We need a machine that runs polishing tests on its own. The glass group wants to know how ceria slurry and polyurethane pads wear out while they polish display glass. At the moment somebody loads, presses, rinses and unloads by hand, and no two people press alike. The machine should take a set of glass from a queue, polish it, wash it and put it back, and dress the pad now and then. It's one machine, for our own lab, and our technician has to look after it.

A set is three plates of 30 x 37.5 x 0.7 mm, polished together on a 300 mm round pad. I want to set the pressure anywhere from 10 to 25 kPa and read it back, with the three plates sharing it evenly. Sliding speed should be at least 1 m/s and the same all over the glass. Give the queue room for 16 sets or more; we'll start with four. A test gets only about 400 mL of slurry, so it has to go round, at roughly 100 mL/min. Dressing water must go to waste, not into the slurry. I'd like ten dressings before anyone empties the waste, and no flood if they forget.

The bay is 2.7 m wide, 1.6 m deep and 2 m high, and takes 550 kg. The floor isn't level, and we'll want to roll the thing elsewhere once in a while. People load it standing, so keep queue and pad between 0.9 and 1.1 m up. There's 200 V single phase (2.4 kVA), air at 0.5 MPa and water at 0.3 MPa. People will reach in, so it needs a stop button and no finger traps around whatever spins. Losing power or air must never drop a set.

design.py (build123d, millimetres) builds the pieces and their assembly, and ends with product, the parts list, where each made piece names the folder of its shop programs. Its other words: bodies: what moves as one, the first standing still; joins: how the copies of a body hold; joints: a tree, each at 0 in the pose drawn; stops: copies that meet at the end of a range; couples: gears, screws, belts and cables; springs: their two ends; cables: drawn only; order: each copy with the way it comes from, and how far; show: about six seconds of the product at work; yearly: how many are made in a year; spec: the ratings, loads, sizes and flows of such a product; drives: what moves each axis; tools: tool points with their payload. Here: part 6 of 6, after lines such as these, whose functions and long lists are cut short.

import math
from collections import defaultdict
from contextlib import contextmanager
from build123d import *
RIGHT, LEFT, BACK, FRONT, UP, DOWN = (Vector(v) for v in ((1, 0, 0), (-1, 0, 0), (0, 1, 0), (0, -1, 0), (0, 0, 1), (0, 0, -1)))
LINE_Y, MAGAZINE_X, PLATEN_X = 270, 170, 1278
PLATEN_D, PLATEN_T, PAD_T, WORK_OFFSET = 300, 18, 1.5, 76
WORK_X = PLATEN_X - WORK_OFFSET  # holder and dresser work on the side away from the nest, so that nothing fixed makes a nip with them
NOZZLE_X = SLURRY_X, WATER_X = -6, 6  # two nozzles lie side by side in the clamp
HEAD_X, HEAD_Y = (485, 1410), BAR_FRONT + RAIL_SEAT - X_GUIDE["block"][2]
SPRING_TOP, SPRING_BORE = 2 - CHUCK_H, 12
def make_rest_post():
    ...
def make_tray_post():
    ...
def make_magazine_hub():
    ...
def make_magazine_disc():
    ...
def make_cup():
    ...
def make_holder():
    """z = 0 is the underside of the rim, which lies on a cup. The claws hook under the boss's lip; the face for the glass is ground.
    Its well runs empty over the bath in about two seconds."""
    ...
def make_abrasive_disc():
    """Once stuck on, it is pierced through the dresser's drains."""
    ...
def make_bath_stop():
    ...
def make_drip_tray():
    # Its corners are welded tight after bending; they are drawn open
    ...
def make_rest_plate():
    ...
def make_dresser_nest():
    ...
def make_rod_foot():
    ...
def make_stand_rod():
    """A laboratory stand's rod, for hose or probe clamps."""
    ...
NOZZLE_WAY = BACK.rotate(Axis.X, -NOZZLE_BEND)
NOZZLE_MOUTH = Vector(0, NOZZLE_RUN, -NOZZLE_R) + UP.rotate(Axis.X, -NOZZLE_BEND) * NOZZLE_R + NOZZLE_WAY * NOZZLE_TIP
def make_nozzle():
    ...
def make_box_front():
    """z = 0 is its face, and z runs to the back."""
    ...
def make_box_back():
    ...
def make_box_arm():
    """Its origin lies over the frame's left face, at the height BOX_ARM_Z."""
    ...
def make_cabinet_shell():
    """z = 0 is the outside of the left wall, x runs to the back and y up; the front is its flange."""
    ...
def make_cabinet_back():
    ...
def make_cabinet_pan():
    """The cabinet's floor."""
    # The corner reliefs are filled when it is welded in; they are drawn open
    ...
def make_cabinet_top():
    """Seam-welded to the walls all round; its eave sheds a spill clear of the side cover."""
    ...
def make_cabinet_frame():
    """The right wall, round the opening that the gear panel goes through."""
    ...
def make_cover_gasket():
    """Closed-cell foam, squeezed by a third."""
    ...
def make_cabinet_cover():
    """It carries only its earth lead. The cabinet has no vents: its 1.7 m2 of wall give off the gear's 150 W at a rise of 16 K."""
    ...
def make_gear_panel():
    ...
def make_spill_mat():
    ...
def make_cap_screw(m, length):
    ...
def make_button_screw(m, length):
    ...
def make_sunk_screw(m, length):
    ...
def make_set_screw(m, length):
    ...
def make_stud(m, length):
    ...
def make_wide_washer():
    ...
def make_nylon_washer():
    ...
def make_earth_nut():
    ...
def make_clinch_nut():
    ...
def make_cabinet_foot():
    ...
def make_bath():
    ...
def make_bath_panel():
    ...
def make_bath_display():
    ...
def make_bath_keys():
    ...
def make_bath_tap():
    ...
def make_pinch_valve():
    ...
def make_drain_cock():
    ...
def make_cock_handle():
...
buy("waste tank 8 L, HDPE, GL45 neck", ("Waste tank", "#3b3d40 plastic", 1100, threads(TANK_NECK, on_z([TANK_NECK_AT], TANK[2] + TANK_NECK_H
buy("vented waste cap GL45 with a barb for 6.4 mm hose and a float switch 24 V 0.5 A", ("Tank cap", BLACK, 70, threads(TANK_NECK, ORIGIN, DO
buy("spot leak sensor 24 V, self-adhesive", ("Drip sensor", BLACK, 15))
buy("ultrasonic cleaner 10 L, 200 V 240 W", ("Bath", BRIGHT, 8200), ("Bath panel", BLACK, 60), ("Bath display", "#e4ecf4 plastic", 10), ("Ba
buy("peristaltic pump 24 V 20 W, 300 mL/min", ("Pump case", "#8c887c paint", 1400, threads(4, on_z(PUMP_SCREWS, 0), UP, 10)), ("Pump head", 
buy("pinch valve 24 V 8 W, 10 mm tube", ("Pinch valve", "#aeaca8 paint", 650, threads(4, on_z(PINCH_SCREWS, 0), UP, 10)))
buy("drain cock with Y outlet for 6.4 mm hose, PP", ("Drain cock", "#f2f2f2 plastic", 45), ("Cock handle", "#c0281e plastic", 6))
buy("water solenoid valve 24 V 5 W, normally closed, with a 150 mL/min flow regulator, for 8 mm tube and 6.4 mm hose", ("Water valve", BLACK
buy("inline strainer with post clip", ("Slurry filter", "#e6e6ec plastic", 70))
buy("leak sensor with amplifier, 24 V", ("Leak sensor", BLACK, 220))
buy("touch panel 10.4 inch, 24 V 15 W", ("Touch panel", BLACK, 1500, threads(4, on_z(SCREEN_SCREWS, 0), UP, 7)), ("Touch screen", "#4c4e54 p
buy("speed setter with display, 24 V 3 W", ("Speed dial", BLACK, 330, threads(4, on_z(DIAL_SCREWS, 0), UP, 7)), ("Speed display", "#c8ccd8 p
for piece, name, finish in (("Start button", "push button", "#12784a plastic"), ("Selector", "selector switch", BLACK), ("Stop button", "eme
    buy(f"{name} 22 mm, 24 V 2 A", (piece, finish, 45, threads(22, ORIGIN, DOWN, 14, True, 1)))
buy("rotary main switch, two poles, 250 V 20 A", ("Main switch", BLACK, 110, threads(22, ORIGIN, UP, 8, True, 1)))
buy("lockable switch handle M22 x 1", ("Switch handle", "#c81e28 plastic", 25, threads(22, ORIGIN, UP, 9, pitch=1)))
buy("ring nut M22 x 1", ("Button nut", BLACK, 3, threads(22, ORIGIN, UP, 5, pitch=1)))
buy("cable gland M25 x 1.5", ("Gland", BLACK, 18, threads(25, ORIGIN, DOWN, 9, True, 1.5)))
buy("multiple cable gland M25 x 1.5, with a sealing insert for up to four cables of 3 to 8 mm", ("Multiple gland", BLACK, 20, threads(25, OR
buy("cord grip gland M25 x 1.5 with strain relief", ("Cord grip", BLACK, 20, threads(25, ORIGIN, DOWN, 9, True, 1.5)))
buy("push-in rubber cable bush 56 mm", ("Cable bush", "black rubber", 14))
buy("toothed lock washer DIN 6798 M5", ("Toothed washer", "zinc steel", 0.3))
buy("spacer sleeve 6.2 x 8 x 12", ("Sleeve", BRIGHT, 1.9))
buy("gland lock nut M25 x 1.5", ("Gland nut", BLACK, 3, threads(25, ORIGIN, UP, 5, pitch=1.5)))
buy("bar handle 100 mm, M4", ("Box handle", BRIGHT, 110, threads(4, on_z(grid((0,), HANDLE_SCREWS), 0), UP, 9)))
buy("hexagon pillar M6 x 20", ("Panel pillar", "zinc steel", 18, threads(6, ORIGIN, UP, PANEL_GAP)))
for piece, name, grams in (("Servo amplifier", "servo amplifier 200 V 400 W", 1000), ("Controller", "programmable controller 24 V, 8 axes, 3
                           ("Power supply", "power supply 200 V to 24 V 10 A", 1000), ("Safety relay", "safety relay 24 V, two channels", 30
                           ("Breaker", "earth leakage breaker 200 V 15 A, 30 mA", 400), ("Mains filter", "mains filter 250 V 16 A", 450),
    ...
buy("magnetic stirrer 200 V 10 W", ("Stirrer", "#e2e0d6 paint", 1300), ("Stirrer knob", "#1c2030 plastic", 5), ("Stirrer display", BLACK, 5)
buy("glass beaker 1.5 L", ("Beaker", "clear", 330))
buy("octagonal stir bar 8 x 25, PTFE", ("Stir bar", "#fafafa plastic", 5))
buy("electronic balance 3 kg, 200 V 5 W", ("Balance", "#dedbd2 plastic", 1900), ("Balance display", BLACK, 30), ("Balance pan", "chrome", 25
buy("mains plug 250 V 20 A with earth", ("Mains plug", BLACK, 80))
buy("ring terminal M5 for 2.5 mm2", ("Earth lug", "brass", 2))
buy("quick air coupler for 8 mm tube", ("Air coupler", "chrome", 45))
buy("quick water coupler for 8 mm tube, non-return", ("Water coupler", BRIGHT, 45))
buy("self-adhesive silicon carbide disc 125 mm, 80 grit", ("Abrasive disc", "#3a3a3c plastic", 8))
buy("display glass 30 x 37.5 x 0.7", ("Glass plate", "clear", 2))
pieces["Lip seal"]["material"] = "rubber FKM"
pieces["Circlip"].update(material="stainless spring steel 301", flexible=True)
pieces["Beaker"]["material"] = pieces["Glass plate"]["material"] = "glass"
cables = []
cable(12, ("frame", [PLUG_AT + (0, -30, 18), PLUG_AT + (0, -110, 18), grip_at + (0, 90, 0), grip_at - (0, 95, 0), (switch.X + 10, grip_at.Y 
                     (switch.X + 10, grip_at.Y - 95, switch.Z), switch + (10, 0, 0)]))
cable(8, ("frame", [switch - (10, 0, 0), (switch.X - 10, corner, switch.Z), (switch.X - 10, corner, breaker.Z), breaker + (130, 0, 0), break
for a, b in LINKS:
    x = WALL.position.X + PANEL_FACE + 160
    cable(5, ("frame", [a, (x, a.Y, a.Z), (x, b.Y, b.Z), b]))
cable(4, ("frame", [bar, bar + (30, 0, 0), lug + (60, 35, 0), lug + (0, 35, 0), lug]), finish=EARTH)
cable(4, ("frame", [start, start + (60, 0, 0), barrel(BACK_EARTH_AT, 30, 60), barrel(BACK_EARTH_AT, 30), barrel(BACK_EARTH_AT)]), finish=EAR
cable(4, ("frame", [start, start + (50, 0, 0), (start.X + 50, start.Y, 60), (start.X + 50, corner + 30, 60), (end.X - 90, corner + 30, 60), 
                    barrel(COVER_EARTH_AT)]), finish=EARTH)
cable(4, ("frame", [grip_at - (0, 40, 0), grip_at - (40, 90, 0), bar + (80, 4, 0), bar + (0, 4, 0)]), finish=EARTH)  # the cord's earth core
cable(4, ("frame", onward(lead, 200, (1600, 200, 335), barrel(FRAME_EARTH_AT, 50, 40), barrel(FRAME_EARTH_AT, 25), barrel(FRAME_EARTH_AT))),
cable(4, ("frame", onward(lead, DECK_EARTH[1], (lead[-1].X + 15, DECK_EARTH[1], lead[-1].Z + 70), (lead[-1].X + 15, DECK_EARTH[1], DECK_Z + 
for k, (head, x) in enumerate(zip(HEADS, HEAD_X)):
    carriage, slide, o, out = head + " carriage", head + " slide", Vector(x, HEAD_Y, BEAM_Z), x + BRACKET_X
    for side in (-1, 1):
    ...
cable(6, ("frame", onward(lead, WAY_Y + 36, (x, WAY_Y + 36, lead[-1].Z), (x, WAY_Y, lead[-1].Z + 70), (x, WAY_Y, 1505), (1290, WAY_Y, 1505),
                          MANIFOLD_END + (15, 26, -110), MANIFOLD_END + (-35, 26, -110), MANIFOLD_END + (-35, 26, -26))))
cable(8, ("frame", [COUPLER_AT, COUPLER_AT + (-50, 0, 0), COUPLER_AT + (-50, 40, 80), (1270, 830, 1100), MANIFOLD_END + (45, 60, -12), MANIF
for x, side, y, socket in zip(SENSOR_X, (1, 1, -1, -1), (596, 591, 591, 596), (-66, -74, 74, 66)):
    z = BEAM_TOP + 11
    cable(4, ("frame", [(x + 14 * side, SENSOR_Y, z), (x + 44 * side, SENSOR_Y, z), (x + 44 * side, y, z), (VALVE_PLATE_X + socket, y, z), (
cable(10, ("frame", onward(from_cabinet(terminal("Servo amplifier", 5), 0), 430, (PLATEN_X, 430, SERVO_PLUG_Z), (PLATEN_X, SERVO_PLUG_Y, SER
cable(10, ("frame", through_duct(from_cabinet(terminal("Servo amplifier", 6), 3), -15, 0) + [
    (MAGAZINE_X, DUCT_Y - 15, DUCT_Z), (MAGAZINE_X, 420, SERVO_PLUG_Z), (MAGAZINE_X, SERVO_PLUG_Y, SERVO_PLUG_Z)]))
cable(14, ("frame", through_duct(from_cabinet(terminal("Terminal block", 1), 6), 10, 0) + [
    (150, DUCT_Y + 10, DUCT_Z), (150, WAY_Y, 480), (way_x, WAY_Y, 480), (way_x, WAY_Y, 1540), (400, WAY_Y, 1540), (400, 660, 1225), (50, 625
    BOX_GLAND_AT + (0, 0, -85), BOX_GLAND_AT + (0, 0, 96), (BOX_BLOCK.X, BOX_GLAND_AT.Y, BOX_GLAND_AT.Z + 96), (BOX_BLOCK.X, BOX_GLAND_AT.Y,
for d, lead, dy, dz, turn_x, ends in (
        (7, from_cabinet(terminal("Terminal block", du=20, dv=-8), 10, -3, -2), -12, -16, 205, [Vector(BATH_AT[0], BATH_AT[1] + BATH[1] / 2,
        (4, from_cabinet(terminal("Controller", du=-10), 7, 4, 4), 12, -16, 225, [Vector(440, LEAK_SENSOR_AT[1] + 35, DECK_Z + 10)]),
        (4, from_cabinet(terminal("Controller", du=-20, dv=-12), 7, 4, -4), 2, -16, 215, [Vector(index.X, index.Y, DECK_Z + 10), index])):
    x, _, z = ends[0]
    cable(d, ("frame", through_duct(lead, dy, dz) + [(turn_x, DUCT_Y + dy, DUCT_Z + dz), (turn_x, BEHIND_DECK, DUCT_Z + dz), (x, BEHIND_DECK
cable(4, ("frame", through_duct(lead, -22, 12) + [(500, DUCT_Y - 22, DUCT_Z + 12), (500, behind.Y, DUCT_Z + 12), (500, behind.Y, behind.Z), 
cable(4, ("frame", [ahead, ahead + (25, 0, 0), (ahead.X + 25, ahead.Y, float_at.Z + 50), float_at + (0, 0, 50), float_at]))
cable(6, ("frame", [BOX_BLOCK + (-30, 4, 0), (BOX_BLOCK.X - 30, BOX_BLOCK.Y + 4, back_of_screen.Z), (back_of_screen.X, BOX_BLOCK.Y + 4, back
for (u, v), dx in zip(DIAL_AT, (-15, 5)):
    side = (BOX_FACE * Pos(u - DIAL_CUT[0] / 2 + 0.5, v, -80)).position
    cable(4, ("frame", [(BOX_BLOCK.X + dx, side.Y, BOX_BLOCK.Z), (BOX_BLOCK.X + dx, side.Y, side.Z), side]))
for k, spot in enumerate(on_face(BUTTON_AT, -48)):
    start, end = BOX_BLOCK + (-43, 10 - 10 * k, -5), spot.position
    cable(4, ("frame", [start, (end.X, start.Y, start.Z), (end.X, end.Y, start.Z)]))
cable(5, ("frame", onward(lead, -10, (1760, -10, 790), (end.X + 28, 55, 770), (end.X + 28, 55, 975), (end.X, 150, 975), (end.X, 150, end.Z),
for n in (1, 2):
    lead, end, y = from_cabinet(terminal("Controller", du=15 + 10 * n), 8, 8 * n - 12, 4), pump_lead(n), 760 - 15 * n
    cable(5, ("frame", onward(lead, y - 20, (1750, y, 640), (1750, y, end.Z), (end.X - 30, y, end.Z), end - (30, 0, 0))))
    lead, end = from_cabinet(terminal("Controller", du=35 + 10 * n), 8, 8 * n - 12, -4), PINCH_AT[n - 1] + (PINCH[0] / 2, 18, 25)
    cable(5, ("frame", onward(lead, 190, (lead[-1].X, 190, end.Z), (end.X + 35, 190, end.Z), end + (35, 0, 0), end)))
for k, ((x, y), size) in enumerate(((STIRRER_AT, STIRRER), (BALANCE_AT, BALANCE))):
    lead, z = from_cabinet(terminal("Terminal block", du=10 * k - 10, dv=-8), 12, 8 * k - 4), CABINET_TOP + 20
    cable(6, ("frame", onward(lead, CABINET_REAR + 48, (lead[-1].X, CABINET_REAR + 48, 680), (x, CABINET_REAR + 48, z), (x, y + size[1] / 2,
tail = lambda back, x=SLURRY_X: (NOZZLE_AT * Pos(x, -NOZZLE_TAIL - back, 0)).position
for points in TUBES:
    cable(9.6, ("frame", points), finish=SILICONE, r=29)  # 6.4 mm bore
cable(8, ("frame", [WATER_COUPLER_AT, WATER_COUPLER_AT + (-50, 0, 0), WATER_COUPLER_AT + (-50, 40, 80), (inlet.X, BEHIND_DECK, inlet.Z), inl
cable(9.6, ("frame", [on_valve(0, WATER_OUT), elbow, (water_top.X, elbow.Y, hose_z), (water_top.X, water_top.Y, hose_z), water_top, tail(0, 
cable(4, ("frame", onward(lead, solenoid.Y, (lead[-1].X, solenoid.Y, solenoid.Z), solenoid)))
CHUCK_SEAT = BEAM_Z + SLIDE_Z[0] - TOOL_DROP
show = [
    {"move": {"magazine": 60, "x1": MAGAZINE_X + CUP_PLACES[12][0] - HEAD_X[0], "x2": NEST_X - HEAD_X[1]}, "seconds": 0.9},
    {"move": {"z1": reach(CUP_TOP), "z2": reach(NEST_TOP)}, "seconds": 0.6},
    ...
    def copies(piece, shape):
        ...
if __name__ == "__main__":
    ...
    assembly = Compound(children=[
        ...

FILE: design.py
        *copies("Magazine hub", make_magazine_hub()),  # Magazine hub
        *copies("Magazine disc", make_magazine_disc()),  # Magazine disc
        *copies("Cup", make_cup()),  # Cup
        *copies("Holder", make_holder()),  # Holder
        *copies("Glass plate", make_glass_plate()),  # Glass plate
        *copies("Bath stop", make_bath_stop()),  # Bath stop
        *copies("Bath", make_bath()),  # Bath
        *copies("Bath panel", make_bath_panel()),  # Bath panel
        *copies("Bath display", make_bath_display()),  # Bath display
        *copies("Bath keys", make_bath_keys()),  # Bath keys
        *copies("Bath tap", make_bath_tap()),  # Bath tap
        *copies("Tray post", make_tray_post()),  # Tray post
        *copies("Drip tray", make_drip_tray()),  # Drip tray
        *copies("Nylon washer", make_nylon_washer()),  # Nylon washer
        *copies("Rest post", make_rest_post()),  # Rest post
        *copies("Rest plate", make_rest_plate()),  # Rest plate
        *copies("Pinch valve", make_pinch_valve()),  # Pinch valve
        *copies("Drain cock", make_drain_cock()),  # Drain cock
        *copies("Cock handle", make_cock_handle()),  # Cock handle
        *copies("Water valve", make_water_valve()),  # Water valve
        *copies("Dresser nest", make_dresser_nest()),  # Dresser nest
        *copies("Wide washer", make_wide_washer()),  # Wide washer
        *copies("Dresser", make_holder()),  # Dresser
        *copies("Abrasive disc", make_abrasive_disc()),  # Abrasive disc
        *copies("Rod foot", make_rod_foot()),  # Rod foot
        *copies("Stand rod", make_stand_rod()),  # Stand rod
        *copies("Nozzle", make_nozzle()),  # Nozzle
        *copies("Leak sensor", make_leak_sensor()),  # Leak sensor
        *copies("Box arm", make_box_arm()),  # Box arm
        *copies("Box back", make_box_back()),  # Box back
        *copies("Clinch nut", make_clinch_nut()),  # Clinch nut
        *copies("Terminal block", make_control_gear("Terminal block")),  # Terminal block
        *copies("Box front", make_box_front()),  # Box front
        *copies("Box handle", make_box_handle()),  # Box handle
        *copies("Gland", make_gland()),  # Gland
        *copies("Multiple gland", make_multiple_gland()),  # Multiple gland
        *copies("Gland nut", make_gland_nut()),  # Gland nut
        *copies("Touch panel", make_touch_panel()),  # Touch panel
        *copies("Touch screen", make_touch_screen()),  # Touch screen
        *copies("Speed dial", make_speed_dial()),  # Speed dial
        *copies("Speed display", make_speed_display()),  # Speed display
        *copies("Start button", make_start_button()),  # Start button
        *copies("Selector", make_selector()),  # Selector
        *copies("Stop button", make_stop_button()),  # Stop button
        *copies("Button nut", make_button_nut()),  # Button nut
        *copies("Cabinet shell", make_cabinet_shell()),  # Cabinet shell
        *copies("Cabinet pan", make_cabinet_pan()),  # Cabinet pan
        *copies("Cabinet back", make_cabinet_back()),  # Cabinet back
        *copies("Cabinet frame", make_cabinet_frame()),  # Cabinet frame
        *copies("Cabinet top", make_cabinet_top()),  # Cabinet top
        *copies("Earth nut", make_earth_nut()),  # Earth nut
        *copies("Cabinet foot", make_cabinet_foot()),  # Cabinet foot
        *copies("Panel pillar", make_panel_pillar()),  # Panel pillar
        *copies("Gear panel", make_gear_panel()),  # Gear panel
        *copies("Servo amplifier", make_control_gear("Servo amplifier")),  # Servo amplifier
        *copies("Controller", make_control_gear("Controller")),  # Controller
        *copies("Power supply", make_control_gear("Power supply")),  # Power supply
        *copies("Safety relay", make_control_gear("Safety relay")),  # Safety relay
        *copies("Breaker", make_control_gear("Breaker")),  # Breaker
        *copies("Mains filter", make_control_gear("Mains filter")),  # Mains filter
        *copies("Contactor", make_control_gear("Contactor")),  # Contactor
        *copies("Fuse block", make_control_gear("Fuse block")),  # Fuse block
        *copies("Cell amplifier", make_control_gear("Cell amplifier")),  # Cell amplifier
        *copies("Brake relay", make_control_gear("Brake relay")),  # Brake relay
        *copies("Cord grip", make_cord_grip()),  # Cord grip
        *copies("Cabinet cover", make_cabinet_cover()),  # Cabinet cover
        *copies("Cover gasket", make_cover_gasket()),  # Cover gasket
        *copies("Main switch", make_main_switch()),  # Main switch
        *copies("Switch handle", make_switch_handle()),  # Switch handle
        *copies("Spill mat", make_spill_mat()),  # Spill mat
        *copies("Stirrer", make_stirrer()),  # Stirrer

        *copies("Stirrer knob", make_stirrer_knob()),  # Stirrer knob
        *copies("Stirrer display", make_stirrer_display()),  # Stirrer display
        *copies("Beaker", make_beaker()),  # Beaker
        *copies("Stir bar", make_stir_bar()),  # Stir bar
        *copies("Balance", make_balance()),  # Balance
        *copies("Balance display", make_balance_display()),  # Balance display
        *copies("Balance pan", make_balance_pan()),  # Balance pan
        *copies("Mains plug", make_mains_plug()),  # Mains plug
        *copies("Air coupler", make_air_coupler()),  # Air coupler
        *copies("Water coupler", make_air_coupler()),  # Water coupler
        *copies("Button screw M4x6", make_button_screw(4, 6)),  # Button screw M4x6
        *copies("Button screw M4x8", make_button_screw(4, 8)),  # Button screw M4x8
        *copies("Button screw M4x12", make_button_screw(4, 12)),  # Button screw M4x12
        *copies("Button screw M5x10", make_button_screw(5, 10)),  # Button screw M5x10
        *copies("Button screw M5x12", make_button_screw(5, 12)),  # Button screw M5x12
        *copies("Button screw M6x10", make_button_screw(6, 10)),  # Button screw M6x10
        *copies("Button screw M6x12", make_button_screw(6, 12)),  # Button screw M6x12
        *copies("Button screw M6x16", make_button_screw(6, 16)),  # Button screw M6x16
        *copies("Button screw M6x20", make_button_screw(6, 20)),  # Button screw M6x20
        *copies("Button screw M6x25", make_button_screw(6, 25)),  # Button screw M6x25
        *copies("Button screw M6x35", make_button_screw(6, 35)),  # Button screw M6x35
        *copies("Cap screw M3x20", make_cap_screw(3, 20)),  # Cap screw M3x20
        *copies("Cap screw M3x25", make_cap_screw(3, 25)),  # Cap screw M3x25
        *copies("Cap screw M4x10", make_cap_screw(4, 10)),  # Cap screw M4x10
        *copies("Cap screw M4x14", make_cap_screw(4, 14)),  # Cap screw M4x14
        *copies("Cap screw M4x16", make_cap_screw(4, 16)),  # Cap screw M4x16
        *copies("Cap screw M4x20", make_cap_screw(4, 20)),  # Cap screw M4x20
        *copies("Cap screw M4x25", make_cap_screw(4, 25)),  # Cap screw M4x25
        *copies("Cap screw M4x30", make_cap_screw(4, 30)),  # Cap screw M4x30
        *copies("Cap screw M5x12", make_cap_screw(5, 12)),  # Cap screw M5x12
        *copies("Cap screw M5x16", make_cap_screw(5, 16)),  # Cap screw M5x16
        *copies("Cap screw M5x20", make_cap_screw(5, 20)),  # Cap screw M5x20
        *copies("Cap screw M5x25", make_cap_screw(5, 25)),  # Cap screw M5x25
        *copies("Cap screw M5x35", make_cap_screw(5, 35)),  # Cap screw M5x35
        *copies("Cap screw M5x45", make_cap_screw(5, 45)),  # Cap screw M5x45
        *copies("Cap screw M5x50", make_cap_screw(5, 50)),  # Cap screw M5x50
        *copies("Cap screw M6x16", make_cap_screw(6, 16)),  # Cap screw M6x16
        *copies("Cap screw M6x20", make_cap_screw(6, 20)),  # Cap screw M6x20
        *copies("Cap screw M6x25", make_cap_screw(6, 25)),  # Cap screw M6x25
        *copies("Cap screw M6x30", make_cap_screw(6, 30)),  # Cap screw M6x30
        *copies("Cap screw M6x35", make_cap_screw(6, 35)),  # Cap screw M6x35
        *copies("Cap screw M8x16", make_cap_screw(8, 16)),  # Cap screw M8x16
        *copies("Cap screw M8x20", make_cap_screw(8, 20)),  # Cap screw M8x20
        *copies("Cap screw M8x40", make_cap_screw(8, 40)),  # Cap screw M8x40
        *copies("Cap screw M8x50", make_cap_screw(8, 50)),  # Cap screw M8x50
        *copies("Cap screw M8x55", make_cap_screw(8, 55)),  # Cap screw M8x55
        *copies("Set screw M5x6", make_set_screw(5, 6)),  # Set screw M5x6
        *copies("Set screw M6x16", make_set_screw(6, 16)),  # Set screw M6x16
        *copies("Stud M6x20", make_stud(6, 20)),  # Stud M6x20
        *copies("Stud M8x25", make_stud(8, 25)),  # Stud M8x25
        *copies("Sunk screw M6x20", make_sunk_screw(6, 20)),  # Sunk screw M6x20
        *copies("Sunk screw M6x25", make_sunk_screw(6, 25)),  # Sunk screw M6x25
    ])

product = {
    "name": "Automatic polishing tester",
    "yearly": 1,
    "pieces": pieces,
    "bodies": dict(bodies),
    "joins": joins,
    "joints": joints,
    "stops": stops,
    "couples": couples,
    "springs": springs,
    "drives": drives,
    "tools": tool_points,
    "cables": cables,
    "order": steps[0],
    "show": show,
    "spec": {
        "grams": 426000,
        "volts": 200,
        "watts": 2400,
        "flows": [{"of": "water", "bar": 1, "in": list(tail(-2, x)), "bore": 4,
                   "out": list((NOZZLE_AT * Pos(NOZZLE_MOUTH - NOZZLE_WAY * 2 + RIGHT * x)).position)} for x in NOZZLE_X],
        "loads": [{"on": "Platen-1", "newtons": 235, "way": [0, 0, -1], "at": [WORK_X, LINE_Y, PAD_Z - PAD_T]},  # the most that the lift is let press with; dressing needs 177 N
                  {"on": "Chuck body-2", "newtons": 235, "way": [0, 0, 1], "at": [HEAD_X[1], LINE_Y, CHUCK_SEAT + SPRING_TOP]}],
    },
}
